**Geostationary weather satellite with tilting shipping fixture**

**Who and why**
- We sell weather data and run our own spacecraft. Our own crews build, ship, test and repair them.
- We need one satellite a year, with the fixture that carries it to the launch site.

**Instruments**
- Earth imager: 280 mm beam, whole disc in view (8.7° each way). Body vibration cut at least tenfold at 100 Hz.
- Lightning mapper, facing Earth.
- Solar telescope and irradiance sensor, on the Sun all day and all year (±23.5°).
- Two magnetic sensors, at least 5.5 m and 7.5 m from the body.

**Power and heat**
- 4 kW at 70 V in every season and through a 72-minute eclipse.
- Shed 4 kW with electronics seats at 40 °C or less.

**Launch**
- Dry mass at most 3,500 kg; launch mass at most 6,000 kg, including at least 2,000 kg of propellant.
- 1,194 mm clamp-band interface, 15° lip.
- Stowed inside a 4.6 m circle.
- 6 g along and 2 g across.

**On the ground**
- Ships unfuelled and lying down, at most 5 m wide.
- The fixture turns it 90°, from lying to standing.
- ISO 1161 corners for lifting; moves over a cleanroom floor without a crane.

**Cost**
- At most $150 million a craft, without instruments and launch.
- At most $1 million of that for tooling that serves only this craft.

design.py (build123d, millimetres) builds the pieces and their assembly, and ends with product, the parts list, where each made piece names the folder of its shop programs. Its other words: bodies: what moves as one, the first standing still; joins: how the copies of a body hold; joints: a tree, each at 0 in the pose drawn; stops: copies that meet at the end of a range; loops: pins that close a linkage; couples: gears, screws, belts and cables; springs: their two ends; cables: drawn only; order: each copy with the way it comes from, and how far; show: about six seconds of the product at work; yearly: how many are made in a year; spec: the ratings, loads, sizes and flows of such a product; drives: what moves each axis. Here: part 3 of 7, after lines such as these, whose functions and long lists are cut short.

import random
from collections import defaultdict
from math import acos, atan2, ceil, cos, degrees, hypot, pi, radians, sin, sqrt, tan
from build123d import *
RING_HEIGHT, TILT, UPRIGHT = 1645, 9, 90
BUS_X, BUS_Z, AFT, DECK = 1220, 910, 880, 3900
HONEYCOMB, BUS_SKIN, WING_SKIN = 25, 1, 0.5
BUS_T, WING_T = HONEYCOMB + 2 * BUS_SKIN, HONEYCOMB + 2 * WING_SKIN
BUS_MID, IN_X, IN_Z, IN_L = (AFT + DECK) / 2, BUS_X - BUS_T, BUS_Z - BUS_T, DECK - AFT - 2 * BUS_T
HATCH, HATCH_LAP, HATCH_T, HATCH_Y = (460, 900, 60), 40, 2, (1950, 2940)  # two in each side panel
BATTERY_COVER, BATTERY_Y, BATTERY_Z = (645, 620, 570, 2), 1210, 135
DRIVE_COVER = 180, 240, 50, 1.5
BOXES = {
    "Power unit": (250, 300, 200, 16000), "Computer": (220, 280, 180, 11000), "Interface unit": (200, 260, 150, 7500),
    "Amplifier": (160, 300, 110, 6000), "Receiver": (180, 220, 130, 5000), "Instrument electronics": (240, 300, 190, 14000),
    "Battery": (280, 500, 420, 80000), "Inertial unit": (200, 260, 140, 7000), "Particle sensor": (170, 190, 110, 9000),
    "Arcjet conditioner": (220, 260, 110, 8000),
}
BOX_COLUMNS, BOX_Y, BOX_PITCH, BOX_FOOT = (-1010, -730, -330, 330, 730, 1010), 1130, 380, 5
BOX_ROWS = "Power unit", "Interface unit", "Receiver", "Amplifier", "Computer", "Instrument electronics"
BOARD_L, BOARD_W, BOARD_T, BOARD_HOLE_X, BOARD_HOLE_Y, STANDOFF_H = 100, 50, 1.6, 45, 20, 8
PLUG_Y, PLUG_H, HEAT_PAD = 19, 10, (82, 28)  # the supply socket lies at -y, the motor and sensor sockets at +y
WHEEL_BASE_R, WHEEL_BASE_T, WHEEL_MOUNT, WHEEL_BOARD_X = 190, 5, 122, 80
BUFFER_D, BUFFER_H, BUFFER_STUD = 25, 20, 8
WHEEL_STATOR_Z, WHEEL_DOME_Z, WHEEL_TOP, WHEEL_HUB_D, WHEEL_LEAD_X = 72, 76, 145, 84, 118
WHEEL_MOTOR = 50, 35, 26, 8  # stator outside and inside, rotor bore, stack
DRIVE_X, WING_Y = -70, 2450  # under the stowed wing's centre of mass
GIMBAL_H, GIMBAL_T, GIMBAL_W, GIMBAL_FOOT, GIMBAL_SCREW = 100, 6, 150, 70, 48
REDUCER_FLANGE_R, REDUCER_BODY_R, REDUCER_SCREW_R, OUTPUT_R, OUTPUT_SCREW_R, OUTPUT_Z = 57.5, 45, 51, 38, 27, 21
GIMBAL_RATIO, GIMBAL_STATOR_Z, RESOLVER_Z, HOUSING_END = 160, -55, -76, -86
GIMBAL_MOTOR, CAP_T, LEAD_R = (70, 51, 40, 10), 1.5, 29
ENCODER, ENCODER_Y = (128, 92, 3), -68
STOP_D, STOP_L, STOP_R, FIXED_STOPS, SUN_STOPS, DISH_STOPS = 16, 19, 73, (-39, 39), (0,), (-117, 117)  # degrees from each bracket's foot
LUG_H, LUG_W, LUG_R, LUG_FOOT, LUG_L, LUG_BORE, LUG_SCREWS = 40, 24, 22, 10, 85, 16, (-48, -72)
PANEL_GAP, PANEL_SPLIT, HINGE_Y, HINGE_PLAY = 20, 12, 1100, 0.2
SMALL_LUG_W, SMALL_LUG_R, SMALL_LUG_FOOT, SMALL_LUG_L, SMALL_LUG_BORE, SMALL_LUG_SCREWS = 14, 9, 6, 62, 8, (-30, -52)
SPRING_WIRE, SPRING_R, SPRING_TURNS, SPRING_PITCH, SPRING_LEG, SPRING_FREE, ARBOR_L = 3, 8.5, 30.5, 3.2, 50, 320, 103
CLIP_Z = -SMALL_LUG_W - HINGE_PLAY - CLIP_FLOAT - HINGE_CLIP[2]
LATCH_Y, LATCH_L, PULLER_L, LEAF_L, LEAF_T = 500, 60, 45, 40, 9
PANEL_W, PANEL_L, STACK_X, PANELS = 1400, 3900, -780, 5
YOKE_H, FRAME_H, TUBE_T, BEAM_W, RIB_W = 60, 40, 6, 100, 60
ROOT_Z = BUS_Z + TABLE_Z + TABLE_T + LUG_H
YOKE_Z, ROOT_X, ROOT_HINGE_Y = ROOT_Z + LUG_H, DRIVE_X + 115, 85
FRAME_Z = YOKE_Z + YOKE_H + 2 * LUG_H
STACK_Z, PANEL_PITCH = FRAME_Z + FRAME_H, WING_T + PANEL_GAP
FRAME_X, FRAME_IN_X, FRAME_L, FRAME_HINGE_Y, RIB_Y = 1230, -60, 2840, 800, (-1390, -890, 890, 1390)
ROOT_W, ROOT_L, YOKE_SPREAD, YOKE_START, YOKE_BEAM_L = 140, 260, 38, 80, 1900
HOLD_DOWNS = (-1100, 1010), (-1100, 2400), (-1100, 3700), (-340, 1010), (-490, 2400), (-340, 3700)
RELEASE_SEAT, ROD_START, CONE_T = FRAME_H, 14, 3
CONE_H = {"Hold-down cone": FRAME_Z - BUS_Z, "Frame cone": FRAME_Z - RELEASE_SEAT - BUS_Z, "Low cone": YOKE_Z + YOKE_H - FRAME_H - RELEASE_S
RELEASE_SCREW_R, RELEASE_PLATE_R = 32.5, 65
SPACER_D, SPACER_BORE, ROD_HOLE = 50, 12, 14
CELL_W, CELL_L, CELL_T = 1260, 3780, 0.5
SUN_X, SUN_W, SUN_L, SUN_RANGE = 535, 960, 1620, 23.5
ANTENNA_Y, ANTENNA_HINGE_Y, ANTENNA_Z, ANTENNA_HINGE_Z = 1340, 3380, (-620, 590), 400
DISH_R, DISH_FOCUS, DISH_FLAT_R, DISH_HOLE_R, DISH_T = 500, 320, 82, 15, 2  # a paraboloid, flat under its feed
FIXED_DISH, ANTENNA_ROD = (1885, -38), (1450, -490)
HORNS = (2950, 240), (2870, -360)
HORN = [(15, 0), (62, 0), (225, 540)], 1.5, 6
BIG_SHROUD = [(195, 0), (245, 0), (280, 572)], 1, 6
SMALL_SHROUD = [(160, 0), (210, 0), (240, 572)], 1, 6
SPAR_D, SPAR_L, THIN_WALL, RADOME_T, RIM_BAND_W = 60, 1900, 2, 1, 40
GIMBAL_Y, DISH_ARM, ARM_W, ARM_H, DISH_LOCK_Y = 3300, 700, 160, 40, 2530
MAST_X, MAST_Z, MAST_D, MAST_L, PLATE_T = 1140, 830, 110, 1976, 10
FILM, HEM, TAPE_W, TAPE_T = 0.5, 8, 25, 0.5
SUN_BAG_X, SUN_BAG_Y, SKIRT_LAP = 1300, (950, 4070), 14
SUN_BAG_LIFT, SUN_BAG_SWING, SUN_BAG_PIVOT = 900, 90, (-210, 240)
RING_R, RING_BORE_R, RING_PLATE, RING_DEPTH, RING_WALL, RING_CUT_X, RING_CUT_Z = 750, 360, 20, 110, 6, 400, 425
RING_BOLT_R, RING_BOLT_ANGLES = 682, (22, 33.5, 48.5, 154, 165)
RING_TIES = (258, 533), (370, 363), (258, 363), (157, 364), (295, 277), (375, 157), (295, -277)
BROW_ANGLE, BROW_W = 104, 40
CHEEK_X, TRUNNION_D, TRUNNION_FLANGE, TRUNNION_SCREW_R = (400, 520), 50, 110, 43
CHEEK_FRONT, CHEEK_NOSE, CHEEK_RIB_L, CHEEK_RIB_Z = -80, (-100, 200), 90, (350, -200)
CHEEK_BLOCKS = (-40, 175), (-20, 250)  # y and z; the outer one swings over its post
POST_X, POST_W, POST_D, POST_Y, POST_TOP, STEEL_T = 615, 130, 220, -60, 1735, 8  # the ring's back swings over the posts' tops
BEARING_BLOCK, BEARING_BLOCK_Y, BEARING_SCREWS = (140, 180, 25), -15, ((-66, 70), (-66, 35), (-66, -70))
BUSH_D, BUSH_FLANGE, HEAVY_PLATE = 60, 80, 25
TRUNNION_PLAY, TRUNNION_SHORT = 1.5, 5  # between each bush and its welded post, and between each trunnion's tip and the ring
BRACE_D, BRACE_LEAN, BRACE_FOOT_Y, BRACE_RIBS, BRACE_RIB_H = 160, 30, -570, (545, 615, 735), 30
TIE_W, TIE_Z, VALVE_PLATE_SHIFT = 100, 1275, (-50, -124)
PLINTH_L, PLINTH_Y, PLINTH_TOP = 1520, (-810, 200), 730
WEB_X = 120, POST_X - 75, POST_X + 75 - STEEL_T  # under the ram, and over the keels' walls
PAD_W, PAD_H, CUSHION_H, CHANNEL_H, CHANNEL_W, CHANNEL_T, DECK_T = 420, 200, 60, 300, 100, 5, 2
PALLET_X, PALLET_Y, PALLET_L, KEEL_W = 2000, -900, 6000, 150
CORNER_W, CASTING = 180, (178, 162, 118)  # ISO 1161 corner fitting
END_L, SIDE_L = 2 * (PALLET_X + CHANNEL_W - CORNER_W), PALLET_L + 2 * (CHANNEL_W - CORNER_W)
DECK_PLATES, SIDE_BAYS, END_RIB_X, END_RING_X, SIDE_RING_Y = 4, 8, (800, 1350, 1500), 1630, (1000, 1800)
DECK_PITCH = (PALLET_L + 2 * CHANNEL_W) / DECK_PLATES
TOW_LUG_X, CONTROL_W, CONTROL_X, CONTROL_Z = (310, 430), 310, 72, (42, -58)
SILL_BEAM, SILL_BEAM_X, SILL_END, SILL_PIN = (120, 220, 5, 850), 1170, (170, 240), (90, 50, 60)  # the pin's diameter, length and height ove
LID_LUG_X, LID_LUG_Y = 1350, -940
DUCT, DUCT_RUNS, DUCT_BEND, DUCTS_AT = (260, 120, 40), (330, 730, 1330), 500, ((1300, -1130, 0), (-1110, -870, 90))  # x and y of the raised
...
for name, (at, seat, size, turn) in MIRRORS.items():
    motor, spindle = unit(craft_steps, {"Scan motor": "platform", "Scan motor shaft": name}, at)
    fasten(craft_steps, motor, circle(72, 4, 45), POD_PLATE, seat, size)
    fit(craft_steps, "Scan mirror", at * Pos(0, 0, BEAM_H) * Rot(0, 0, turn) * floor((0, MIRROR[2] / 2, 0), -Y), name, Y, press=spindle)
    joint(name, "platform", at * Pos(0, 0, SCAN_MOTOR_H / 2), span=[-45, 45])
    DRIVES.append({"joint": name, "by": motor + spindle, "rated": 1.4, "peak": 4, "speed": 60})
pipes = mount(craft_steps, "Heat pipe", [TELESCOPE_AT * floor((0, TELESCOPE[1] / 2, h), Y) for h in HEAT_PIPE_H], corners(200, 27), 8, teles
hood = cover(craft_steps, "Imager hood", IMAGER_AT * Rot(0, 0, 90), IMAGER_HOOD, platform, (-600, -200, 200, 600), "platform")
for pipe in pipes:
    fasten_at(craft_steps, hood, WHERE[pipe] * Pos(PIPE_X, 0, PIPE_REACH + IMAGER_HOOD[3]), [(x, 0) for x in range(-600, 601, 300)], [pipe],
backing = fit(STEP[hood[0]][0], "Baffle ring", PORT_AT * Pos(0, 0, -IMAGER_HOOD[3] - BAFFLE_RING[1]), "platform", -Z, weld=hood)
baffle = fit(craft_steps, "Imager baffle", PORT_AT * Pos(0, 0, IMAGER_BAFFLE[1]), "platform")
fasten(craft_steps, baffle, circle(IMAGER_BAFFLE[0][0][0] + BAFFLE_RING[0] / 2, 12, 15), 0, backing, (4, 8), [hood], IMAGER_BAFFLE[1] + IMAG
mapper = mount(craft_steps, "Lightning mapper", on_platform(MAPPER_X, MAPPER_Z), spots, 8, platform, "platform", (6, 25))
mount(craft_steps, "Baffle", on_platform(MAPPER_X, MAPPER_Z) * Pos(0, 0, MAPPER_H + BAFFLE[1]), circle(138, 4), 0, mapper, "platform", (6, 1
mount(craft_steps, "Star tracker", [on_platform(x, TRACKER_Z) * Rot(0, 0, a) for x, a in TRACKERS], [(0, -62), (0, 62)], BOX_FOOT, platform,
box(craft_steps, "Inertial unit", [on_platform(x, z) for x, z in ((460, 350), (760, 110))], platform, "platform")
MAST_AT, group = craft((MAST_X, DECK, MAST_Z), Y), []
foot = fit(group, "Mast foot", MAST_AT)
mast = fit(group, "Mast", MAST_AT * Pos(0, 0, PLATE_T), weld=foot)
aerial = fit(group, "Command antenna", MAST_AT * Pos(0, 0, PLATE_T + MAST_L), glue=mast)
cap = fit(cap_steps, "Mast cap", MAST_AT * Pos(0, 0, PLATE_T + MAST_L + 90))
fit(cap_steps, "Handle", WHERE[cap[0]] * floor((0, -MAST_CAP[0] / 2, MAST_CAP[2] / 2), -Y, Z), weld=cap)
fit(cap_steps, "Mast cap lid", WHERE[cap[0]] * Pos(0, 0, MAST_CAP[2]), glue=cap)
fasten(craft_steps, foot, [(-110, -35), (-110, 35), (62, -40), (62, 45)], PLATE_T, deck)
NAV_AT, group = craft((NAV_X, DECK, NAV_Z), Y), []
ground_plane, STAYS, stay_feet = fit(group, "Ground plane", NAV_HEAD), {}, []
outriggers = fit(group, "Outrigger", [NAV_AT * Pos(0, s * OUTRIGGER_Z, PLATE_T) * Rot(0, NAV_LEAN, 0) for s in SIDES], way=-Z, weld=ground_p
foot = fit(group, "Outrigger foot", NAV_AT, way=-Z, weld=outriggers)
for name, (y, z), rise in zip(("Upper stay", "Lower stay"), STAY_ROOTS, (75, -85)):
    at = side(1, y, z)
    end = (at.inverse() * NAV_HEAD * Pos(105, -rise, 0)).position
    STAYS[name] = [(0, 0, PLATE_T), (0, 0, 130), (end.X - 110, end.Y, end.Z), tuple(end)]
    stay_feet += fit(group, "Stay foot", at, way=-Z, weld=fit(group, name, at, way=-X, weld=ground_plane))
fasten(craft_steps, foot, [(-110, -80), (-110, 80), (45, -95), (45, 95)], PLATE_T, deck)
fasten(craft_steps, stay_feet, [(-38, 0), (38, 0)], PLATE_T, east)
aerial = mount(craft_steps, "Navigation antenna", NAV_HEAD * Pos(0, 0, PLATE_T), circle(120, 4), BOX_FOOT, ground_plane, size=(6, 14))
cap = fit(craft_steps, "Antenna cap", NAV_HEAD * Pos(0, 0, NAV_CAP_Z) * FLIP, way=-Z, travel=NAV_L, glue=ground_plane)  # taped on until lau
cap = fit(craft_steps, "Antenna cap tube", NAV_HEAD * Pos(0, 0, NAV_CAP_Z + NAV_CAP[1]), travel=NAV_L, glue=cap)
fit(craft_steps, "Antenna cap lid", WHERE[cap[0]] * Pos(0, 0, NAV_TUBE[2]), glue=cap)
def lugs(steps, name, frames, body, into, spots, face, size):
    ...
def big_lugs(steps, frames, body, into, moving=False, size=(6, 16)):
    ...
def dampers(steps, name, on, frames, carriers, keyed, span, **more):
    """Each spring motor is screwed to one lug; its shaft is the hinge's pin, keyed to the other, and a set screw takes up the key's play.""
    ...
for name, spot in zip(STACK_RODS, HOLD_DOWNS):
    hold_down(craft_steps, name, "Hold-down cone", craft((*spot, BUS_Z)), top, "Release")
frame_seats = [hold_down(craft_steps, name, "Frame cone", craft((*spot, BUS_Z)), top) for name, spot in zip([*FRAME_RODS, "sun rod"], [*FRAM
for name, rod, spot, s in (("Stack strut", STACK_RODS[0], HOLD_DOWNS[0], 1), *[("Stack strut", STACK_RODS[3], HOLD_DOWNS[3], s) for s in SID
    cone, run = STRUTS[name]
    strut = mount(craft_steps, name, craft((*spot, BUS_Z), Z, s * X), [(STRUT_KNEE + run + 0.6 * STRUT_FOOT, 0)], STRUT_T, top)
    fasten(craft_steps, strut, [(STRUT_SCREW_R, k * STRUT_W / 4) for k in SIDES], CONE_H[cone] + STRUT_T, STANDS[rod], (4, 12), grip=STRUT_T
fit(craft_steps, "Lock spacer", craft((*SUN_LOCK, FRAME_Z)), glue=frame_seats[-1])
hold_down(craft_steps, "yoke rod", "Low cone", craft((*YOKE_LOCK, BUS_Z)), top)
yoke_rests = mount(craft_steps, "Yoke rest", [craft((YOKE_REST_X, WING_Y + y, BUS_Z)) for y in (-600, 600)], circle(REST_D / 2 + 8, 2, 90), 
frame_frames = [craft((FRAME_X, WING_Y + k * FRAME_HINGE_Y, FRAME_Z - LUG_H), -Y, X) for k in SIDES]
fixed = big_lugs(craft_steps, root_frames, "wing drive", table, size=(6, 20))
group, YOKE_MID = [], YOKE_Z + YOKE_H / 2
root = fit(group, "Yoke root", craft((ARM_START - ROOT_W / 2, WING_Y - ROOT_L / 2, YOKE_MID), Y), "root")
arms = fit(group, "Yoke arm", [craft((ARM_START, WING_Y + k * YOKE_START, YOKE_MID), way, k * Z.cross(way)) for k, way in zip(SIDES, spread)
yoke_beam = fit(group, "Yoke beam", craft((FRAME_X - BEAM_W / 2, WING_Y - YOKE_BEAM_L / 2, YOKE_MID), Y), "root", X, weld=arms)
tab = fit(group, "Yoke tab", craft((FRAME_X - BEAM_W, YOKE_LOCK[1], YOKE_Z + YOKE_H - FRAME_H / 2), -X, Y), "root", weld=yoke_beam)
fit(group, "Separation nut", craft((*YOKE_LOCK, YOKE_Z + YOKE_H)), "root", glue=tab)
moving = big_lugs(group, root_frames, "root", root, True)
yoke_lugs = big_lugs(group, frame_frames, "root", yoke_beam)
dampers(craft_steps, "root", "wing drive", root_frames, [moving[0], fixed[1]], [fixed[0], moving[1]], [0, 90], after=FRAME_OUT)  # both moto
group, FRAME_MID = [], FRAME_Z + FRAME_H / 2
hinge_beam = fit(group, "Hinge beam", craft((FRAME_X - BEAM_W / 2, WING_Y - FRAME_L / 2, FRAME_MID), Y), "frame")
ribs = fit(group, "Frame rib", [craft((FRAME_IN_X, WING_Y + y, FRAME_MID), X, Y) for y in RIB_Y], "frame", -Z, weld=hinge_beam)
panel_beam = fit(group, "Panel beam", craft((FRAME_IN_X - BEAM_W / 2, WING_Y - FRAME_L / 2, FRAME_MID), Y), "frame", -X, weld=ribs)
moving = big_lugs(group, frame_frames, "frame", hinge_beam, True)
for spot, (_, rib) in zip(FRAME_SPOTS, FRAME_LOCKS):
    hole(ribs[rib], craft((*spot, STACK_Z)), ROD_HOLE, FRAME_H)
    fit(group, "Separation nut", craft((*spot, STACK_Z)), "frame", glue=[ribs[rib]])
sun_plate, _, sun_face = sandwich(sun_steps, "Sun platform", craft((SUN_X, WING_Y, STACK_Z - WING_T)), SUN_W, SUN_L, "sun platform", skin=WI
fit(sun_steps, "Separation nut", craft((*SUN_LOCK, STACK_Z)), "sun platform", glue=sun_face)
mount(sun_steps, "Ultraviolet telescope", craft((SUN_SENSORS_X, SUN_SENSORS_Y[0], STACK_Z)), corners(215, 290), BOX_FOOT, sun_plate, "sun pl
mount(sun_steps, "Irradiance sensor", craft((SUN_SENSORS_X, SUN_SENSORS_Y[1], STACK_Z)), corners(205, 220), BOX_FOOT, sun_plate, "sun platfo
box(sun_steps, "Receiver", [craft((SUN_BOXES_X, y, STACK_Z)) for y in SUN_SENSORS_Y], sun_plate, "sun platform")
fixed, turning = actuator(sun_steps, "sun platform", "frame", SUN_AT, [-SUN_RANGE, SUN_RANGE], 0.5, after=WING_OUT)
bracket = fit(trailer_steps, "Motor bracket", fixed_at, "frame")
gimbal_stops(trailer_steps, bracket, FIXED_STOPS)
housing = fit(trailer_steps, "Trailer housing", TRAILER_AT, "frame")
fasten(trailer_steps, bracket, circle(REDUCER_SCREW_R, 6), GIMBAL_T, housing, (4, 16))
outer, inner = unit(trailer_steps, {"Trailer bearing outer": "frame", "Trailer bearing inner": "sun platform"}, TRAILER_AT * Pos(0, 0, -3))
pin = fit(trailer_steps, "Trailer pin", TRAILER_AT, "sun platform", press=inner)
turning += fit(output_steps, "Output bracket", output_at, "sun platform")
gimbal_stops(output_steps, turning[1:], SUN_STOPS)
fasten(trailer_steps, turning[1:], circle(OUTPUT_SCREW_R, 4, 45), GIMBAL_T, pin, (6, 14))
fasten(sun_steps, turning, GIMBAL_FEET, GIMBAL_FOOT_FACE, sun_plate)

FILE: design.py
fasten(group, fixed + bracket, GIMBAL_FEET, GIMBAL_FOOT_FACE, ribs[1:3], (6, 12))
bring(craft_steps, "frame", group, CRAFT)
dampers(craft_steps, "frame", "root", frame_frames, yoke_lugs, moving, [0, 180], after=FREED)
stop("frame", 0, ribs, frame_seats[0])
stop("frame", 180, hinge_beam, yoke_beam)

SMALL_LUG_FACE = floor((0, SMALL_LUG_FOOT - PANEL_GAP / 2, SMALL_LUG_W / 2), Y)


def panel_hinges(k):
    """The two hinges under panel k (1 to 4), each with whether its first lug belongs to the lower panel."""
    s = -1 if k % 2 else 1
    x, z = STACK_X + s * (PANEL_W / 2 + PANEL_SPLIT), STACK_Z + k * PANEL_PITCH - PANEL_GAP / 2
    return [(craft((x, WING_Y + way * HINGE_Y, z), way * Y, s * X), way == -s) for way in SIDES]


def panel_lugs(steps, k, body, core, lower):
    frames = [h if first_low == lower else h * Pos(0, 0, -HINGE_PLAY) * FLIP for h, first_low in panel_hinges(k)]
    return lugs(steps, "Panel lug", frames, body, core, SMALL_LUG_SCREWS, SMALL_LUG_FACE, (6, 16))


below, SUN_SENSOR_FEET = None, [(24, 0), (48, 0)]
for k in range(PANELS):
    name, z, group = f"panel {k + 1}" if k else "frame", STACK_Z + k * PANEL_PITCH, []
    core, under, over = sandwich(group, "Solar panel", craft((STACK_X, WING_Y, z)), PANEL_W, PANEL_L, name, skin=WING_SKIN)
    fit(group, "Solar cells", craft((STACK_X, WING_Y, z - CELL_T if k % 2 else z + WING_T)), name, -Z if k % 2 else Z, glue=under if k % 2 else over)
    spacers = fit(group, "Stack spacer" if k < PANELS - 1 else "Preload fitting", [craft((x, y, z + WING_T)) for x, y in HOLD_DOWNS], name, glue=over)
    for x, y in HOLD_DOWNS:
        port(core, x, y, z, ROD_HOLE)
    upper_lugs = panel_lugs(group, k, name, core, False) if k else None
    lower_lugs = panel_lugs(group, k + 1, name, core, True) if k < PANELS - 1 else None
    if k == PANELS - 1:
        mount(group, "Sun sensor pair", craft((STACK_X - PANEL_W / 2 + 30, WING_Y - PANEL_L / 2, z + WING_T), Z, Y), SUN_SENSOR_FEET, 4, core, name, (6, 16))
        mount(group, "Sun sensor", craft((STACK_X - PANEL_W / 2 + 30, WING_Y + 1760, z + WING_T), Z, -Y), SUN_SENSOR_FEET, 4, core, name, (6, 16))
    if k:
        on, low_core, low_lugs, low_spacers = below
        h = next(h for h, first_low in panel_hinges(k) if first_low)
        latch_at = h * Pos(0, 0, LATCH_Y - HINGE_Y)
        latch, leaf = unit(craft_steps, {"Latch hinge": on, "Latch hinge leaf": name}, latch_at, Y)
        fasten(craft_steps, latch, [(x, 0) for x in SMALL_LUG_SCREWS], floor((0, SMALL_LUG_FOOT - PANEL_GAP / 2, LATCH_L / 2), Y), low_core, (6, 16))
    bring(craft_steps, f"solar panel {k + 1}", group, CRAFT)
    if not k:
        face = WHERE[core[0]].inverse() * craft((FRAME_IN_X - 0.6 * BEAM_W, WING_Y, z + WING_T))
        fasten(craft_steps, core, [(x, y) for x in (-18, 18) for y in (-1300, -450, 450, 1300)], face, panel_beam, (6, 35))
        first_panel = core
    else:
        face = WHERE[core[0]].inverse() * latch_at * floor((0, PANEL_GAP / 2 + WING_T, -LEAF_L / 2), Y)
        fasten(craft_steps, core, [(x, 0) for x in SMALL_LUG_SCREWS], face, leaf, (6, 35), grip=WING_T)
        for (hinge, first_low), low, high in zip(panel_hinges(k), low_lugs, upper_lugs):
            near, far = (on, name) if first_low else (name, on)
            spring = fit(craft_steps, "Hinge spring", hinge * Pos(0, 0, SMALL_LUG_W + 2.5), on, X, 70)
            pin = fit(craft_steps, "Hinge pin", hinge, near, travel=150, press=[low if first_low else high])
            fit(craft_steps, "Hinge clip", hinge * Pos(0, 0, CLIP_Z) * Rot(0, 0, 180), near, -X, 20, snap=pin)
            tips = [point(WHERE[spring[0]], -SPRING_LEG, -SPRING_R, 0), point(WHERE[spring[0]], -SPRING_LEG, SPRING_R, SPRING_TURNS * SPRING_PITCH)]
            SPRINGS.append({"copy": spring[0], "from": [near, tips[0]], "to": [far, tips[1]]})
        # A pin in each latch hinge keeps it shut until it is pulled: panels 2 and 4 start first, 3 and 5 when those are half open
        joint(name, on, h, -Z, [0, 180], holds_by=latch + leaf, after={**FREED, **({on: 90} if k % 2 == 0 else {})})
        stop(name, 0, under, low_spacers)
        stop(name, 180, core, low_lugs)
    below = name, core, lower_lugs, spacers
fit(craft_steps, "Stack wrap", craft((0, WING_Y - PANEL_L / 2, 0), -Y), "frame", glue=first_panel)  # taped on until launch
fit(craft_steps, "Corner wrap", craft((STACK_X + PANEL_W / 2, 0, 0), X), "frame", glue=first_panel)  # taped on until launch
group = []
bag = fit(group, "Sun bag", craft((0, 0, STACK_Z)), "sun bag")
fit(group, "Front skirt", craft((0, SUN_BAG_Y[0] - FILM, 0), -Y), "sun bag", sew=bag)
fit(group, "Side skirt", craft((SUN_BAG_X + FILM, 0, 0), X), "sun bag", sew=bag)
bring(craft_steps, "sun bag", group, CRAFT, travel=700)
# It is lifted off by hand and put down in front of the pallet
joint("sun bag", "bus", craft((SUN_X, *SUN_BAG_PIVOT)), span={"slide": [0, SUN_BAG_LIFT], "turn": [0, SUN_BAG_SWING]}, type="turn-slide", about=list(X), loose=True)

# ---- Hatches: the leads of all outside units are plugged in, and the jets' tubes welded, through them before they close
HATCH_SCREWS = [(x, y) for x in (-1, 0, 1) for y in (-1, -0.5, 0, 0.5, 1) if x or abs(y) == 1]
for s in SIDES:
    spots = [(x * (HATCH[0] + HATCH_LAP) / 2, y * (HATCH[1] + HATCH_LAP) / 2) for x, y in HATCH_SCREWS]
    mount(craft_steps, "Hatch", [side(s, y, 0) for y in HATCH_Y], spots, HATCH_T, side_cores[s], size=(6, 16))

# ---- Steered dish; for launch a rod holds a tab on the elevation output, which locks both axes
at = side(-1, DISH_LOCK_Y, 0)
case = hold_down(craft_steps, "dish rod", "Frame cone", at, west)
DISH_SEAT = CONE_H["Frame cone"] + RELEASE_SEAT
spacer = fit(craft_steps, "Stack spacer", at * Pos(0, 0, DISH_SEAT), glue=case)
spacer = fit(craft_steps, "Stack spacer", at * Pos(0, 0, DISH_SEAT + PANEL_GAP), glue=spacer)
TAB_Y = 3 * GIMBAL_H + ARM_H - DISH_SEAT - 2 * PANEL_GAP  # from the elevation axis to the spacer
AZIMUTH_AT = craft((-BUS_X - GIMBAL_H, GIMBAL_Y, -OUTPUT_Z - GIMBAL_SCREW), Z, Y)
fixed, moving = actuator(craft_steps, "dish azimuth", "bus", AZIMUTH_AT, [-99, 0], 1, 180, after=fired("dish rod"))
fasten(craft_steps, fixed, GIMBAL_FEET, GIMBAL_FOOT_FACE, west)
ARM_L = DISH_ARM + GIMBAL_W / 2 + 10
arm = fit(craft_steps, "Dish arm", craft((-BUS_X - 2 * GIMBAL_H - ARM_H / 2, GIMBAL_Y + GIMBAL_W / 2, 0), -Y, Z), "dish azimuth", Y)
fasten(craft_steps, moving, GIMBAL_FEET, GIMBAL_FOOT_FACE, arm, (6, 12))
ELEVATION_AT = craft((-BUS_X - 3 * GIMBAL_H - ARM_H, GIMBAL_Y - DISH_ARM + OUTPUT_Z, 0), -Y, Z)
fixed, moving = actuator(craft_steps, "dish elevation", "dish azimuth", ELEVATION_AT, [-9, 9], 1, 180, True, DISH_STOPS, after=fired("dish rod") | {"dish azimuth": -90})
tab, nut_at = ["Lock tab-1"], at * Pos(0, 0, DISH_SEAT + 2 * PANEL_GAP + GIMBAL_T)
hole(tab[0], nut_at, ROD_HOLE, GIMBAL_T)
fit(craft_steps, "Separation nut", nut_at, "dish elevation", travel=40, glue=tab)
stop("dish azimuth", 0, tab, spacer)
fasten(craft_steps, fixed, GIMBAL_FEET, GIMBAL_FOOT_FACE, arm, (6, 12))
DISH_AT = craft((-BUS_X - 4 * GIMBAL_H - ARM_H - DISH_T, GIMBAL_Y - DISH_ARM - GIMBAL_SCREW, 0), -X, Z)
dish = fit(craft_steps, "Dish", DISH_AT, "dish elevation")
dish_feed = fit(craft_steps, "Dish feed", DISH_AT, "dish elevation")
fasten(craft_steps, moving, GIMBAL_FEET, GIMBAL_FOOT_FACE, dish_feed, through=[dish], grip=GIMBAL_T + DISH_T)

# ---- Antenna wing
ANTENNA_AT, group = side(1, (ANTENNA_Y + ANTENNA_HINGE_Y + LUG_H) / 2, sum(ANTENNA_Z) / 2, 2 * LUG_H), []
frames = [craft((BUS_X + LUG_H, ANTENNA_HINGE_Y, k * ANTENNA_HINGE_Z), -Z, Y) for k in SIDES]
fixed = big_lugs(craft_steps, frames, "bus", east, size=(6, 25))
at, release_steps = side(1, *ANTENNA_ROD), []
seat = fit(release_steps, "Release plate", at)
case = release(release_steps, "antenna rod", at * Pos(0, 0, PANEL_GAP))
fasten(release_steps, seat, circle(RELEASE_SCREW_R, 3), FLIP, case, (4, 30), grip=PANEL_GAP)
spacer = fit(release_steps, "Stack spacer", at * Pos(0, 0, PANEL_GAP + RELEASE_SEAT), glue=case)
port(east, BUS_X, *ANTENNA_ROD, 2 * RELEASE_SCREW_R + 11)
bring(craft_steps, "antenna release", release_steps, at)
fasten(craft_steps, seat, circle(RELEASE_PLATE_R - 12, 3, 60), PANEL_GAP, east, (6, 35))
plate, plate_inside, plate_outside = sandwich(group, "Antenna wing", ANTENNA_AT, ANTENNA_HINGE_Y + LUG_H - ANTENNA_Y, ANTENNA_Z[1] - ANTENNA_Z[0], "antenna wing", skin=WING_SKIN)
moving = big_lugs(group, frames, "antenna wing", plate, True, (6, 25))
port(plate, BUS_X, *ANTENNA_ROD, ROD_HOLE)
ANTENNA_FACE = 2 * LUG_H + WING_T
fit(group, "Separation nut", side(1, *ANTENNA_ROD, ANTENNA_FACE), "antenna wing", glue=plate_outside)
at = side(1, *FIXED_DISH, ANTENNA_FACE + DISH_T)
dish, fixed_feed = fit(group, "Dish", at, "antenna wing"), fit(group, "Dish feed", at, "antenna wing")
fasten(group, plate, [(-60, 0), (60, 0)], WHERE[plate[0]].inverse() * at * Pos(0, 0, -DISH_T - WING_T) * FLIP, fixed_feed, (6, 40), [dish], WING_T + DISH_T)
at = side(1, 0, 0, ANTENNA_FACE)
for name, tape in (("Dish shroud", "Shroud tape"), ("Horn sleeve", "Sleeve tape")):
    blanket = fit(group, name, at, "antenna wing", travel=400, glue=plate_outside)  # on hook-and-loop tape
    group.append({"put": place(tape, at, "antenna wing"), "in_place": "wound"})
    join(group[-1]["put"], blanket, "glue")
for name, (profile, t, _), spot in zip(("Big", "Small"), (BIG_SHROUD, SMALL_SHROUD), HORNS):
    at = side(1, *spot, ANTENNA_FACE)
    shroud = mount(group, name + " shroud", at * Pos(0, 0, t), circle(profile[0][0] + 20, 4, 45), 0, plate, "antenna wing")
    horn, launcher = (fit(group, piece, at * Pos(0, 0, HORN[1]), "antenna wing", travel=600) for piece in ("Horn", "Horn launcher"))
    fasten_at(group, plate, at * Pos(0, 0, -WING_T) * FLIP, circle(38, 3), launcher, (6, 40), [horn], WING_T + HORN[1])
    rim = fit(group, name + " rim band", at * Pos(0, 0, t + profile[-1][1] - RIM_BAND_W), "antenna wing", glue=shroud)
    fit(group, name + " radome", at * Pos(0, 0, t + profile[-1][1]), "antenna wing", glue=shroud + rim)
fit(group, "Spar", craft((BUS_X + ANTENNA_FACE + SPAR_D / 2, ANTENNA_Y, ANTENNA_Z[1] - SPAR_D / 2), Y), "antenna wing", X, glue=plate_outside)
bring(craft_steps, "antenna wing", group, ANTENNA_AT)
dampers(craft_steps, "antenna wing", "bus", frames, fixed, moving, [0, 90], after=fired("antenna rod"))
stop("antenna wing", 0, plate_inside, spacer)

# ---- Pallet
BEAM_Z, PALLET_TOP, PALLET_MID = PAD_H + CHANNEL_H / 2, PAD_H + CHANNEL_H + DECK_T, PALLET_Y + PALLET_L / 2


def weld_on(steps, name, places, others, way=Z, travel=100):
    return fit(steps, name, places, "stand", way, travel, weld=others)


def pallet_corners(width, length, z):
    """Flush with the pallet's outside."""
    return [Pos(x, PALLET_MID + y, z) for x, y in corners(PALLET_X + CHANNEL_W - width / 2, PALLET_L / 2 + CHANNEL_W - length / 2)]


pads, group = [unit(ORDER, {"Air cushion": "stand", "Air pad": "stand"}, at)[1][0] for at in pallet_corners(PAD_W, PAD_W, 0)], []
castings = fit(group, "Corner fitting", pallet_corners(*CASTING[:2], PAD_H), "stand")
corner_posts = weld_on(group, "Corner post", pallet_corners(CORNER_W, CORNER_W, PAD_H + CASTING[2]), castings)
ends = fit(group, "End channel", [floor((-s * END_L / 2, PALLET_MID - s * PALLET_L / 2, BEAM_Z), s * X, Z) for s in SIDES], "stand", Y, 200)

rails = fit(group, "Side channel", [floor((s * PALLET_X, PALLET_MID - s * SIDE_L / 2, BEAM_Z), s * Y, Z) for s in SIDES], "stand", Y, 200)
join(ends, corner_posts[::-1], "weld")
join(rails, [corner_posts[k] for k in (0, 3, 1, 2)], "weld")
keels = fit(group, "Keel", [floor((s * POST_X, PALLET_Y, BEAM_Z), Y) for s in SIDES], "stand", -Y, 320)
for end in ends:
    join([end], keels, "weld")
for beams, spots in ((rails, [k * SIDE_L / SIDE_BAYS for k in range(1, SIDE_BAYS)]), (ends, [END_L / 2 + s * x for s in SIDES for x in END_RIB_X])):
    weld_on(group, "Channel rib", [WHERE[beam] * Pos(0, (CHANNEL_W + CHANNEL_T) / 2, z - STEEL_T / 2) for beam in beams for z in spots], beams, Y)
FRONT_WEB = PALLET_Y - CHANNEL_T
weld_on(group, "Tow lug", [floor((s * x - (s < 0) * RING_PLATE, FRONT_WEB, BEAM_Z), X, -Y) for s in SIDES for x in TOW_LUG_X], ends[:1], X)
CONTROL_AT = floor((0, PALLET_Y - CHANNEL_W + STEEL_T, BEAM_Z), -Y)
control = weld_on(group, "Control plate", CONTROL_AT, ends[:1])
sill_beams = weld_on(group, "Sill beam", [floor((s * SILL_BEAM_X, FRONT_WEB, PAD_H + CHANNEL_T + SILL_BEAM[1] / 2), -Y) for s in SIDES], ends[:1])
sill_ends = weld_on(group, "Sill end", [WHERE[beam] * Pos(0, 0, SILL_BEAM[3]) for beam in sill_beams], sill_beams)
weld_on(group, "Sill pin", [WHERE[end] * Pos(0, SILL_PIN[2], PLATE_T) for end in sill_ends], sill_ends)
pallet_deck = fit(group, "Pallet deck", [Pos(0, PALLET_Y - CHANNEL_W + (k + 0.5) * DECK_PITCH, PAD_H + CHANNEL_H) for k in range(DECK_PLATES)], "stand")
for beam in keels + rails:
    join(pallet_deck, [beam], "weld")

# Lugs: the eye's radius and bore, its height over the foot, the foot's two ends, and the plate
LUGS = {
    "Lid lug": (EYE_R, 0, 46, (-58, 140), RING_PLATE),
    "Ram cheek": (60, TRUNNION_D, RAM_PIVOT[2] - PLINTH_TOP - RING_PLATE, (-125, 125), HEAVY_PLATE),
    "Cylinder lug": (LUG_EYE_R, PIN_D, LIFT_PIVOT[2] - PLINTH_TOP, (-50, 70), RING_PLATE),
    "Ram lug": (LUG_EYE_R, PIN_D, -RAM_EYE[0], (-55, 90), RING_PLATE),
    "Ring lug": (LUG_EYE_R, PIN_D, RING_DEPTH - LIFT_EYE[0], (-110, 60), RING_PLATE),
}


def fork(steps, name, at, gap, seat, body="stand"):
    """Two lugs about a place on their pin's axis, which is z; their feet lie toward -y."""
    return fit(steps, name, [at * Pos(0, 0, z) for z in (gap / 2, -gap / 2 - LUGS[name][-1])], body, Y, weld=seat)


lid_lugs = [fork(group, "Lid lug", floor((s * LID_LUG_X, LID_LUG_Y, PALLET_TOP + LUGS["Lid lug"][2]), X, Y), RING_PLATE, pallet_deck[:1]) for s in SIDES]
webs = weld_on(group, "Plinth end", [floor((s * x, sum(PLINTH_Y) / 2, PALLET_TOP), s * X, s * Y) for s in SIDES for x in WEB_X], pallet_deck[:1], Y)
plinth = weld_on(group, "Plinth", Pos(0, sum(PLINTH_Y) / 2, PALLET_TOP) * Rot(0, 0, 90), pallet_deck[:1] + webs, travel=300)
weld_on(group, "Plinth end", [floor((s * (PLINTH_L / 2 - STEEL_T), sum(PLINTH_Y) / 2, PALLET_TOP), s * X, s * Y) for s in SIDES], plinth)
ram_seat = weld_on(group, "Ram seat", Pos(*RAM_PIVOT[:2], PLINTH_TOP), plinth)
ram_cheeks = fork(group, "Ram cheek", floor(RAM_PIVOT, X, Y), 2 * (RAM_BOSS_X + LUG_PLAY), ram_seat)
LIFT_PIVOTS, EYE_GAP = [(s * LIFT_PIVOT[0], *LIFT_PIVOT[1:]) for s in SIDES], ROD_D + 2 * LUG_PLAY
lift_lugs = [fork(group, "Cylinder lug", floor(pivot, X, Y), EYE_GAP, plinth) for pivot in LIFT_PIVOTS]
posts = weld_on(group, "Post", [Pos(s * POST_X, POST_Y, PLINTH_TOP) for s in SIDES], plinth)
weld_on(group, "Post cap", [Pos(s * POST_X, POST_Y, POST_TOP - STEEL_T) for s in SIDES], posts)
BRACE_WAY = Vector(0, sin(radians(BRACE_LEAN)), cos(radians(BRACE_LEAN)))
BRACE_L = (POST_Y - POST_D / 2 - BRACE_FOOT_Y) / BRACE_WAY.Y
braces = weld_on(group, "Brace", [floor((s * POST_X, BRACE_FOOT_Y, PLINTH_TOP), BRACE_WAY, BRACE_WAY.cross(X)) for s in SIDES], posts, -X)
join(braces, plinth, "weld")
weld_on(group, "Brace rib", [WHERE[brace] * floor((-BRACE_D / 2, 0, z - s * STEEL_T / 2), s * Z, s * Y) for s, brace in zip(SIDES, braces) for z in BRACE_RIBS], braces, Y)
TIE_AT = floor((0, BRACE_FOOT_Y + (TIE_Z - PLINTH_TOP) * tan(radians(BRACE_LEAN)), TIE_Z), BRACE_WAY)
INSIDE_POSTS = POST_X - POST_W / 2
tie = weld_on(group, "Tie beam", TIE_AT * floor((-INSIDE_POSTS, 0, 0), X, Y), braces, -X, 200)
VALVE_PLATE_AT = TIE_AT * floor((VALVE_PLATE_SHIFT[0], -TIE_W / 2, VALVE_PLATE_SHIFT[1]), -Y)
valve_plate = weld_on(group, "Valve plate", VALVE_PLATE_AT, tie)
ears = weld_on(group, "Pusher lug", [floor((s * INSIDE_POSTS - (s > 0) * RING_PLATE, *PUSHER_FOOT), X, Y) for s in SIDES], braces, -X)

# ---- Tent rails: aluminium weldments, screwed by their feet to seats on the deck
RAIL_FLOOR, RAILS, rail_steps, pallet_steps = PALLET_TOP + RAIL_SEAT_T + PLATE_T, {}, [], group


def rail(steps, name, at, length, mitres=(0, 0), way=X, **joins):
    """A length of box section along y of a place, standing on edge."""
    RAILS[name] = length, *mitres
    return fit(steps, name, at * floor((0, 0, 0), Y, Z), "stand", way, **joins)


def rail_feet(steps, spots, others):
    return weld_on(steps, "Rail foot", [Pos(x, y, RAIL_FLOOR - PLATE_T) for x, y in spots], others, -Z)


def prop(steps, name, at, slope, lean, above):
    """From the underside of a sloping rail down to a foot."""
    top = (at * Pos(0, 0, -RAIL[0] / 2)).position
    drop = top.Z - RAIL_FLOOR
    y = top.Y + drop * tan(radians(lean))
    leg = rail(steps, name, Location((top.X, y, RAIL_FLOOR), (90 + lean, 0, 0)), drop / cos(radians(lean)), (lean, lean + slope), -Z, weld=above)
    return rail_feet(steps, [(top.X, y)], leg)


def landing(steps, name, at, slope):
    """A sloping rail that runs down until it lands on a foot."""
    length = ((at * Pos(0, 0, -RAIL[0] / 2)).position.Z - RAIL_FLOOR) / sin(radians(slope))
    bar, end = rail(steps, name, at, length), (at * Pos(0, length, -RAIL[0] / 2)).position
    return bar, rail_feet(steps, [(end.X, end.Y)], bar)


def screw_down(name, steps, feet):
    seats = [WHERE[foot] * Pos(0, 0, -RAIL_SEAT_T) for foot in feet]
    seats = [weld_on(pallet_steps, "Rail seat", at, [pallet_deck[int((at.position.Y - PALLET_Y + CHANNEL_W) / DECK_PITCH)]])[0] for at in seats]
    bring(rail_steps, name, steps, Pos())
    fasten(rail_steps, feet, RAIL_SCREWS, PLATE_T, seats)


ARM, group = Location(ARM_AT, (-ARM_SLOPE, 0, 0)), []
inner = rail(group, "Inner rail", ARM * Pos(0, -RAIL_NOSE), RAIL_NOSE + RAIL_TAIL)
weld_on(group, "Rail eye", ARM * floor((0, -RAIL_NOSE, 0), -Y), inner)
cross = rail(group, "Cross arm", ARM * Pos(RAIL[1] / 2, 0) * Rot(0, 0, -90), ARM_SPAN - RAIL[1], weld=inner)
outer = rail(group, "Outer rail", ARM * Pos(ARM_SPAN, -RAIL[1] / 2), RAIL_TAIL + RAIL[1] / 2, weld=cross)
feet = [prop(group, "Rail prop", ARM * Pos(x, PROP_AT), ARM_SLOPE, PROP_LEAN, bar)[0] for x, bar in ((0, inner), (ARM_SPAN, outer))]
screw_down("right frame", group, feet)
group = []
bar, feet = landing(group, "Rear rail", ARM * Pos(0, REAR_RAIL_FROM), ARM_SLOPE)
screw_down("rear rail", group, feet + prop(group, "Rail leg", ARM * Pos(0, LEG_AT), ARM_SLOPE, LEG_LEAN, bar))
at, group = Location(LEFT_RAIL_AT, (-LEFT_SLOPE, 0, 0)), []
bar, feet = landing(group, "Left rail", at, LEFT_SLOPE)
weld_on(group, "Rail eye", at * floor((0, LEFT_TAB_AT, RAIL[0]), -Y), bar, Y)
screw_down("left rail", group, feet + prop(group, "Left prop", at * Pos(0, LEFT_PROP_AT), LEFT_SLOPE, 0, bar))
(near, far), level, group = SIDE_RAIL_Y, RAIL_FLOOR + RAIL[0] / 2, []
end = rail(group, "End rail", Pos(RAIL[1] / 2 - SIDE_RAIL_X, far - RAIL[1] / 2, level) * Rot(0, 0, -90), 2 * SIDE_RAIL_X - RAIL[1])
bars = [rail(group, "Side rail", Pos(s * SIDE_RAIL_X, near, level), far - near, weld=end)[0] for s in SIDES]
screw_down("deck rails", group, rail_feet(group, [(s * SIDE_RAIL_X, y) for s in SIDES for y in (near, (near + far) / 2, far)], bars))

bring(ORDER, "pallet", pallet_steps, Pos())
join(castings, pads, "rests")
ring_spots = [[floor((s * (PALLET_X + CHANNEL_T), PALLET_MID + k * y, BEAM_Z + 60), s * X, s * Y) for k in SIDES for y in SIDE_RING_Y] for s in SIDES]
ring_spots += [[WHERE[end] * floor((60, CHANNEL_T, END_L / 2 + s * END_RING_X), Y, Z) for s in SIDES] for end in ends]
for beam, places in zip(rails + ends, ring_spots):
    fasten(ORDER, fit(ORDER, "Hoist ring", places, "stand"), [(0, 0)], 40, None, (16, 60), [[beam]])
    fit(ORDER, "Nut M16", [at * Pos(0, 0, -CHANNEL_T) * FLIP for at in places], "stand", travel=20)
for first, second in lid_lugs:
    fasten(ORDER, [first], [(0, 0)], RING_PLATE, None, (16, 80), [[second]])
    fit(ORDER, "Nut M16", WHERE[second] * FLIP, "stand", travel=25)
# The supplies and valves of the air pads; their hoses run under the deck and are left out
for name, s, z in (("Blue air port", -1, CONTROL_Z[0]), ("Red air port", 1, CONTROL_Z[0]), ("Air valve", -1, CONTROL_Z[1]), ("Air valve", 1, CONTROL_Z[1])):
    at = CONTROL_AT * Pos(s * CONTROL_X, z, STEEL_T)
    hole(control[0], at, 16, STEEL_T + 1, True)
    fit(ORDER, name, at, "stand", travel=20)

for (x, y, turn), lugs_ in zip(DUCTS_AT, lid_lugs):  # uncoupled from the lid, they lie over its lugs
    fit(ORDER, "Air duct", Pos(x, y, PALLET_TOP) * Rot(0, 0, turn), "stand", travel=250, rests=pallet_deck[:1] + lugs_)
ORDER += rail_steps


# ---- Tilting fixture: a telescopic ram and two lift cylinders, each pinned at both ends, turn the ring on its trunnions
def reach(pivot, eye, tilt=TILT):
    """From a cylinder's pivot to its eye."""
    return Vector(0, *eye).rotate(Axis.X, tilt) + Vector(0, -pivot[1], RING_HEIGHT - pivot[2])


def lower_in(count, reach_):
    """The last steps come down along the ring's face, and then go in along their own axis."""
    for step in ORDER[-count:]:
        step["path"] = [[round(reach_ * v, 3) for v in step.pop("from")], heading(CRAFT, 2 * RING_R * Z)]
        del step["travel"]


def cylinder_pin(lugs_, s):
    """Through a fork, from its +x (1) or -x side."""
    lug = lugs_[s < 0]
    mount(ORDER, "Cylinder pin", WHERE[lug] * (Pos(0, 0, RING_PLATE) if s > 0 else FLIP), circle(PIN_SCREW_R, 2), PIN_FLANGE[1], [lug], BODY[lug], (6, 25), 110)


def cylinder(name, pivot, eye, parts):
    """Barrel, sleeves and rod, each the next one's guide; all stages go out together. Gives the copies, the closed length and the stroke of a stage."""
    shut, drawn, full = (reach(pivot, eye, tilt) for tilt in (0, TILT, UPRIGHT))
    at, stages = floor(pivot, drawn.normalized()), len(parts) - 1
    out, stroke = (drawn.length - shut.length) / stages, ceil((full.length - shut.length) / stages)
    bodies = [name, *(f"{name} stage {k + 1}" for k in range(stages))]
    names = [place(part, at * Pos(0, 0, k * out), body)[0] for k, (part, body) in enumerate(zip(parts, bodies))]
    ORDER.append({"put": names, "from": heading(at), "travel": 900})
    joint(name, "stand", at, X)
    for guide, body in zip(bodies, bodies[1:]):
        joint(body, guide, at, span=[round(-out, 2), round(stroke - out, 2)], type="slide")
    LOOPS.append({"between": [bodies[-1], "bus"], "at": point(at, 0, 0, drawn.length), "axis": list(X)})
    return names, shut.length, stroke


ram, RAM_SHUT, RAM_STROKE = cylinder("ram", RAM_PIVOT, RAM_EYE, ["Ram barrel", "Ram outer sleeve", "Ram inner sleeve", "Ram rod"])
mount(ORDER, "Ram pin", [WHERE[ram_cheeks[0]] * Pos(0, 0, HEAVY_PLATE), WHERE[ram_cheeks[1]] * FLIP], circle(RAM_PIN_SCREW_R, 4, 45), RAM_PIN_FLANGE[1], ram_cheeks, "stand", (8, 35), 60)
lifts, line_gauges = [], []
for s, name, pivot, lugs_ in zip(SIDES, ("right lift", "left lift"), LIFT_PIVOTS, lift_lugs):
    (barrel, _), LIFT_SHUT, LIFT_STROKE = cylinder(name, pivot, LIFT_EYE, ["Lift barrel", "Lift rod"])
    cylinder_pin(lugs_, -s)
    line_gauges += mount(ORDER, "Line gauge", WHERE[barrel] * floor((0, -LIFT_BLOCK[2], LIFT_BLOCK[0]), -Y, Z), [(-52, 0), (52, 0)], 8, [barrel], name, (6, 16), 60)
    lifts.append(barrel)
# The ram and both lift cylinders work together; their relief valves are set to 160 bar
DRIVES.append({"joint": "tilt", "by": ram[:2], "rated": 120000, "peak": 160000, "speed": 0.2})
mount(ORDER, "Hydraulic valve", [VALVE_PLATE_AT * Pos(0, y, PLATE_T) for y in (-75, 75)], [(-60, 0), (60, 0)], 40, valve_plate, "stand", (6, 50))

# Upright, the craft stands over dead centre: two hand-pumped pushers meet pads between the cheeks and start it back
for s, name, ear in zip(SIDES, ("right pusher", "left pusher"), ears):
    at = floor((s * (INSIDE_POSTS - RING_PLATE - 38), *PUSHER_FOOT), Vector(0, sin(radians(PUSHER_LEAN)), cos(radians(PUSHER_LEAN))), -s * X)
    barrel, rod = unit(ORDER, {"Pusher": "stand", "Pusher rod": name}, at, X)
    fasten(ORDER, barrel, [(0, 0)], floor((22, 0, 0), X), [ear], (16, 80))
    lock = fasten(ORDER, barrel, [(0, 0)], floor((22, 0, -PUSHER_LOCK), X), [ear], (6, 70))  # keeps it aimed at its pad
    hole(ear, WHERE[lock[0]], 6, 90, True)  # tapped through, as one lug serves both sides
    joint(name, "stand", at, span=[0, PUSHER_STROKE], type="slide")
    DRIVES.append({"joint": name, "by": barrel + rod, "rated": 36000, "peak": 45000, "speed": 1})  # 48 bore at 200 and 250 bar
PUMP_AT = WHERE[braces[1]] * floor((-50, POST_W / 2, 90), Y, Z)
pump, lever = unit(ORDER, {"Hand pump": "stand", "Pump lever": "pump lever"}, PUMP_AT)
fasten(ORDER, pump, [(50, 56), (380, 56)], 8, braces[1:], (6, 16))
joint("pump lever", "stand", PUMP_AT * Pos(PUMP_PIVOT[0], 0, PUMP_PIVOT[1]), -Y, [0, LEVER_SWING], holds_by="hand")
for angle in (0, LEVER_SWING):
    stop("pump lever", angle, lever, pump)
gauges = mount(ORDER, "Gauge block", Pos(0, GAUGES_Y, PLINTH_TOP), [(-160, 0), (160, 0)], 8, plinth, "stand", (6, 16))

group, RING_AT = [], craft((0, RING_DEPTH, 0), -Y)
back = fit(group, "Ring back", RING_AT * Pos(0, 0, -RING_PLATE))
rim = fit(group, "Ring rim", RING_AT, weld=back)
throat = fit(group, "Ring throat", RING_AT, weld=back)
brow = fit(group, "Ring brow", RING_AT * Pos(0, 0, RING_DEPTH - RING_PLATE - BROW_W) * Rot(0, 0, 90 - BROW_ANGLE / 2), weld=rim)
TIE_SPOTS = [(s * x, z) for s in SIDES for x, z in RING_TIES]
BOLT_SPOTS = [(s * RING_BOLT_R * sin(radians(a)), RING_BOLT_R * cos(radians(a))) for s in SIDES for a in RING_BOLT_ANGLES]
RAM_SPOTS = [(s * (EYE_GAP + RING_PLATE) / 2, RAM_EYE[1]) for s in SIDES]  # they carry the ram's thrust through to the back
fit(group, "Ring spacer", [RING_AT * Pos(*spot) for spot in TIE_SPOTS + BOLT_SPOTS + RAM_SPOTS], weld=back)
front = fit(group, "Ring front", RING_AT * Pos(0, 0, RING_DEPTH - RING_PLATE), weld=throat + brow)
ram_lugs = fork(group, "Ram lug", craft((0, *RAM_EYE), X, Z), EYE_GAP, front, "bus")
ring_lugs = [fork(group, "Ring lug", craft((x, *LIFT_EYE), X, Z), EYE_GAP, back, "bus") for x, _, _ in LIFT_PIVOTS]
cheeks = fit(group, "Ring cheek", [craft((s * x - (s < 0) * RING_PLATE, 0, 0), X, Y) for s in SIDES for x in CHEEK_X], way=-X, travel=220, weld=back)
CHEEK_GAP, CHEEK_TOP = CHEEK_X[1] - CHEEK_X[0] - RING_PLATE, RING_CUT_Z - 10
CHEEK_SLOPE = Vector(0, 10 - CHEEK_FRONT, CHEEK_TOP - CHEEK_NOSE[1]).normalized()
for s, outer in zip(SIDES, cheeks[1::2]):
    between, outside = s * (CHEEK_X[1] - CHEEK_GAP / 2), s * (CHEEK_X[1] + RING_PLATE + CHEEK_GAP / 2)
    fit(group, "Cheek rib", [craft((between, RING_DEPTH - CHEEK_RIB_L / 2, z)) for z in CHEEK_RIB_Z], way=-Y, travel=220, weld=[outer])
    fit(group, "Cheek rib", [craft((x, *spot), -Y) for x, spot in zip((between, outside), CHEEK_BLOCKS)], weld=[outer])
    fit(group, "Cheek rib", craft(Vector(between, CHEEK_FRONT, CHEEK_NOSE[1]) + CHEEK_SLOPE * PUSH_PAD, CHEEK_SLOPE.cross(X)), way=-Z, weld=[outer])
BUSH_FLANGE_T = INSIDE_POSTS - CHEEK_X[1] - RING_PLATE - TRUNNION_PLAY
fit(group, "Trunnion bush", [craft((s * (x + RING_PLATE), 0, 0), s * X) for s in SIDES for x in CHEEK_X], travel=40, glue=cheeks)
fasten(group, front, TIE_SPOTS, RING_PLATE, back, (16, 130))
mount(group, "Shock recorder", craft((0, 0, 608), -Y), corners(82, 70), 6, front)
fit(group, "Ring window", RING_AT * Pos(0, 0, RING_DEPTH), glue=front)  # taped on until launch
BEARINGS_AT = [floor((s * (POST_X + POST_W / 2), 0, RING_HEIGHT), s * X, Y) for s in SIDES]
bearings = [mount(ORDER, "Bearing block", at, [(y, s * z) for y, z in BEARING_SCREWS], BEARING_BLOCK[2], [post], "stand", (8, 35)) for s, at, post in zip(SIDES, BEARINGS_AT, posts)]
bring(ORDER, "ring", group, CRAFT, Y, 400)
for at, post, bearing in zip(BEARINGS_AT, posts, bearings):
    trunnion = mount(ORDER, "Trunnion", at * Pos(0, 0, BEARING_BLOCK[2]), circle(TRUNNION_SCREW_R, 6), RING_PLATE, bearing, "stand", (8, 35), 320)
    hole(post, at, TRUNNION_D, POST_W)
    hole(trunnion[0], WHERE[trunnion[0]] * Pos(0, 0, RING_PLATE), 24, 16)  # for a puller
for s, lugs_ in zip((1, -1, 1), (ram_lugs, *ring_lugs)):
    cylinder_pin(lugs_, s)
    lower_in(2, 160)
bring(ORDER, "craft", craft_steps, CRAFT, Y, 400)
fasten(ORDER, front, BOLT_SPOTS, RING_PLATE, adapter_flange, (16, 150), [back])
lower_in(1, 175)


# ======================================================================== Harness
CABLES, FROM_FLOOR = [], CRAFT.inverse()
LOOM, POWER, COAX, FOIL, DARK = "#d9d9d2 plastic", "#b5482a plastic", "#b08d57 plastic", "silver", "black rubber"
CORES = [(name, Plane(FROM_FLOOR * WHERE[name]), PANELS_SIZE[kind(name)[:-5]]) for name in WHERE if kind(name).endswith(" core")]
LOW_RUN, RUN, HIGH_RUN = 570, 595, 620  # the heights at which looms run between the tanks and the boxes


def on(copy, *points):
    """Points of a copy, in the craft's frame."""
    return [(FROM_FLOOR * WHERE[copy] * Pos(*p)).position for p in points]


def nth(name, k=1):
    return f"{name}-{k}"


def plug(copy, n, shift=0, rise=60):
    """Socket n (-1 to 1) of a box, and a point above it."""
    width, length, height, _ = BOXES[kind(copy)]
    return on(copy, *[(n * width / 3 + shift, length / 8, height + 8 + up) for up in (0, rise)])


def socket(k, x, row, n, shift=0, run=RUN):
    """The same for the box in column x and a row of the wing side (k = 1) or the radiator, up to a run."""
    name = BOX_ROWS[row]
    return plug(nth(name, BOX_COLUMNS.index(x) + 1 + len(BOX_COLUMNS) * (k < 0)), n, shift, IN_Z - run - BOXES[name][2] - 8)


def cable(d, finish, *route):
    """A route holds points, the body that carries the next points, and copies that the next leg passes.
    Leads go through ports and grommets with bare crimped contacts, and get their keyed shells afterwards.
    Corners are rounded, each panel on the way gets a port, and between two bodies the cable hangs free."""
    runs, passes, through = [("bus", [])], [], []
    for item in route:
        points = runs[-1][1]
        if item in WHERE if isinstance(item, str) else False:
            passes.append(item)
        elif isinstance(item, str):
            runs.append((item, []))
        else:
            points.append(Vector(item))
            for copy in passes:
                hole(copy, craft(points[-2], (points[-2] - points[-1]).normalized()), ceil(d + 1.5), (points[-1] - points[-2]).length)
            passes = []
    for body, points in runs:
        ways = [(b - a).normalized() for a, b in zip(points, points[1:])]
        for core, plane, (width, length, t, _) in CORES:
            heights = [(p - plane.origin).dot(plane.z_dir) - t / 2 for p in points]
            for a, b, p, q in zip(points, points[1:], heights, heights[1:]):
                if p * q < 0 and abs((at := plane.to_local_coords(a + (b - a) * (p / (p - q)))).X) < width / 2 and abs(at.Y) < length / 2:
                    hole(core, WHERE[core] * Pos(round(at.X), round(at.Y)), d + 6, 0)
        marks = [(points[0], ways[0])] if ways else []
        for before, corner, after, a, b in zip(points, points[1:], points[2:], ways, ways[1:]):
            reach = 3.3 * d * tan(radians(a.get_angle(b) / 2))
            smooth = reach < d and (after - before).length < 16 * d
            marks += [(corner, (a + b).normalized())] if smooth else [(corner - a * max(reach, d), a), (corner + b * max(reach, d), b)]
        for at, way in marks + [(points[-1], way) for way in ways[-1:]]:
            through.append([body, [round(v, 1) for v in at.rotate(Axis.X, TILT) + Z * RING_HEIGHT], [round(v, 3) for v in way.rotate(Axis.X, TILT)]])
    CABLES.append({"d": d, "finish": finish, "through": through})


# ---- Boxes: a loom down each column, and the 70 V bus along the first row
for k in SIDES:
    for x in BOX_COLUMNS:
        for row in range(len(BOX_ROWS) - 1):
            cable(8, LOOM, *socket(k, x, row, 1, run=HIGH_RUN), *socket(k, x, row + 1, -1, run=HIGH_RUN)[::-1])
    for left, right in zip(BOX_COLUMNS, BOX_COLUMNS[1:]):
        if k < 0 or left * right > 0:
            cable(12, POWER, *socket(k, left, 0, 0), *socket(k, right, 0, -1)[::-1])
    battery = nth("Battery", 1 + (k < 0))
    out, end = plug(battery, 0), socket(k, BOX_COLUMNS[0], 0, -1)
    y = BATTERY_Y + 290
    cable(12, POWER, *out, (out[1].X, y, out[1].Z), (-1162, y, out[1].Z), (-1162, y, k * LOW_RUN), (-1162, end[1].Y + 150, k * RUN), *end[::-1])
first, last = (socket(k, BOX_COLUMNS[-1], 0, 0) for k in SIDES)
cable(12, POWER, *first, (1140, 1040, 480), (1140, 1040, -480), *last[::-1])
for s, x, n in ((-1, -330, 0), (1, 330, -1)):
    cable(12, POWER, (DRIVE_X + s * 14, WING_Y - 39, 650), (DRIVE_X + s * 14, 1400, 650), *socket(1, x, 0, n)[::-1])

# ---- Reaction wheels
for n in range(6):
    base_plate, x = nth("Wheel base", n + 1), 730 * SIDES[n // 3]
    card = STANDOFF_H + BOARD_T + PLUG_H
    supply = on(base_plate, *[(x, 0, z) for x, z in ((WHEEL_BOARD_X + PLUG_Y - 3, card), (WHEEL_BOARD_X + PLUG_Y - 7, 48), (WHEEL_LEAD_X, 48), (WHEEL_LEAD_X, 14), (WHEEL_LEAD_X, -BUFFER_H / 2 - 4), (230, -BUFFER_H / 2 - 4))])
    k = 1 if supply[-1].Z >= -1 else -1
    grommet("Large grommet", base_plate, WHERE[base_plate] * Pos(WHEEL_LEAD_X, 0, WHEEL_BASE_T))
    cable(4, LOOM, *supply, (supply[-1].X, 3400, supply[-1].Z), (supply[-1].X, 3400, k * RUN), *socket(k, x, 5, 0, 12 * (n % 3 - 1))[::-1])
    z = WHEEL_STATOR_Z - 4
    *leads, end = on(base_plate, (WHEEL_BOARD_X - PLUG_Y, 0, card), (WHEEL_BOARD_X - PLUG_Y, 0, z), (WHEEL_MOTOR[0] / 2 - 3, 0, z))
    cable(4, LOOM, *leads, nth("Wheel hub", n + 1), end)


# ---- Driver boards on the two trays
def tray_plug(k, n, side_, run=HIGH_RUN):
    tray = 1 + (k < 0)
    low, high = on(nth("Drive tray", tray), *[(0, 70 * n + side_ * PLUG_Y, z) for z in (STANDOFF_H + BOARD_T + PLUG_H, IN_Z - run)])
    cover_ = nth("Drive cover", tray)
    grommet("Small grommet", cover_, WHERE[cover_] * Pos(0, 70 * n + side_ * PLUG_Y, DRIVE_COVER[2]))
    return low, high


def gimbal_leads(n):
    """From outside an actuator's cap to its resolver; one branch enters the housing at the windings, another goes to the encoder."""
    housing, winding = nth("Motor housing", n), GIMBAL_STATOR_Z - 4
    far, end = on(housing, (0, LEAD_R, HOUSING_END - 40), (0, LEAD_R, RESOLVER_Z))
    grommet("Small grommet", nth("Motor cap", n), WHERE[housing] * Pos(0, LEAD_R, HOUSING_END - CAP_T) * FLIP)
    *lead, last = on(housing, (0, 66, HOUSING_END - 30), (0, 66, winding), (0, GIMBAL_MOTOR[0] / 2 - 3, winding))
    cable(4, LOOM, BODY[housing], far, *lead, housing, last)
    *lead, last = on(housing, (0, ENCODER_Y, HOUSING_END - 30), (0, ENCODER_Y, 0))
    cable(3, LOOM, BODY[housing], far, *lead, BRACKETS[n - 1], last)
    return far, end


for k in SIDES:
    for n in (-1, 0, 1):
        cable(4, LOOM, *tray_plug(k, n, -1, LOW_RUN), *socket(k, 330, 1, 0, 12 * n, LOW_RUN)[::-1])
for n, s in enumerate(SIDES, 1):
    cable(4, LOOM, *tray_plug(1, s, 1, RUN), (DRIVE_X + s * 60, 2100, RUN), *on(nth("Drive motor", n), (0, 0, 132), (0, 0, 95)))
cable(4, LOOM, *tray_plug(1, 0, 1, 690), (30, 2000, 690), (DRIVE_X, WING_Y - 190, 690), (DRIVE_X, WING_Y - 42, 690))

# ---- Steered dish: both motors and the feed; the cables twist on the azimuth axis
AXIS_X = -BUS_X - GIMBAL_H
cable(4, LOOM, *tray_plug(-1, -1, 1, RUN), (-30, GIMBAL_Y, -RUN), (-1140, GIMBAL_Y, -RUN), (-1140, GIMBAL_Y, -260), (AXIS_X - 30, GIMBAL_Y, -260), *gimbal_leads(2))
far, *inside = gimbal_leads(3)
cable(4, LOOM, *tray_plug(-1, 0, 1, LOW_RUN), (30, GIMBAL_Y + 20, -LOW_RUN), (-1160, GIMBAL_Y + 20, -LOW_RUN), (-1160, GIMBAL_Y + 20, 280), (AXIS_X, GIMBAL_Y + 20, 280), (AXIS_X, GIMBAL_Y + 6, 230),
      "dish azimuth", (AXIS_X, GIMBAL_Y + 6, 140), (AXIS_X, GIMBAL_Y + 6, 95), (AXIS_X - 120, GIMBAL_Y - 60, 95), (AXIS_X - 120, far.Y + 150, 95), (far.X, far.Y + 40, far.Z), *inside)
feed = on(nth("Dish feed"), (0, -58, -45), (0, -58, 0))
cable(6, COAX, *socket(1, -1010, 3, 0), (-1120, GIMBAL_Y - 20, RUN), (-1120, GIMBAL_Y - 20, 280), (AXIS_X, GIMBAL_Y - 20, 280), (AXIS_X, GIMBAL_Y - 6, 230),
      "dish azimuth", (AXIS_X, GIMBAL_Y - 6, 140), (AXIS_X, GIMBAL_Y - 6, 110), (AXIS_X - 120, GIMBAL_Y - 80, 110), (AXIS_X - 120, 2420, 110), (-1560, 2420, 20), (-1560, 2450, 0),
      "dish elevation", (-1590, 2490, 0), (feed[0].X, feed[0].Y, 0), nth("Dish"), feed[1])

# ---- Wing: one bundle up the shaft, twisting on the root and frame hinges, then jumpers from panel to panel
FORK, FRAME_AXIS_Z = Vector(700, 3450, FRAME_Z - 25), FRAME_Z - LUG_H
ROOT_LOOP_Y = WING_Y - 295  # as the wing turns, the bundle passes inside the nearest hold-down cone
cable(14, DARK, "wing drive", (DRIVE_X, WING_Y, 865), (DRIVE_X, WING_Y, 976), (DRIVE_X, WING_Y - ROOT_L / 2, 976),
      "root", (ROOT_X, ROOT_LOOP_Y + 50, ROOT_Z), (ROOT_X, ROOT_LOOP_Y, ROOT_Z), (420, ROOT_LOOP_Y, YOKE_Z - 12), (980, WING_Y - 300, YOKE_Z - 12), (1080, WING_Y - 200, FRAME_AXIS_Z), (FRAME_X, WING_Y - 100, FRAME_AXIS_Z), (FRAME_X, WING_Y, FRAME_AXIS_Z),
      "frame", (FRAME_X, WING_Y + 250, FRAME_AXIS_Z), (FRAME_X, WING_Y + 350, FRAME_AXIS_Z), (1110, WING_Y + 500, FORK.Z), (1110, FORK.Y, FORK.Z), FORK, (-230, FORK.Y, FORK.Z), (-230, FORK.Y, STACK_Z + WING_T))
far, *inside = gimbal_leads(1)
cable(4, DARK, "frame", FORK + Y * 9, FORK + Vector(60, 30, 0), (1150, FORK.Y + 30, FRAME_Z - 6), (1150, WING_Y + 900, FRAME_Z - 6), (1090, WING_Y + 850, FRAME_Z - 6), (1090, far.Y - 40, FRAME_Z - 6), (800, far.Y - 40, FRAME_Z - 6), (far.X, far.Y - 40, far.Z), *inside)
near, away = nth("Receiver", 14), nth("Receiver", 13)
cable(6, DARK, "frame", (SUN_X, FORK.Y, FORK.Z + 10), (SUN_X, FORK.Y, STACK_Z + 190), (SUN_X, FORK.Y - 60, STACK_Z + 190), "sun platform", (400, 3150, STACK_Z + 190), *plug(near, 0, rise=52)[::-1])
cable(6, DARK, "sun platform", *plug(near, -1, rise=40), *plug(away, -1, rise=40)[::-1])
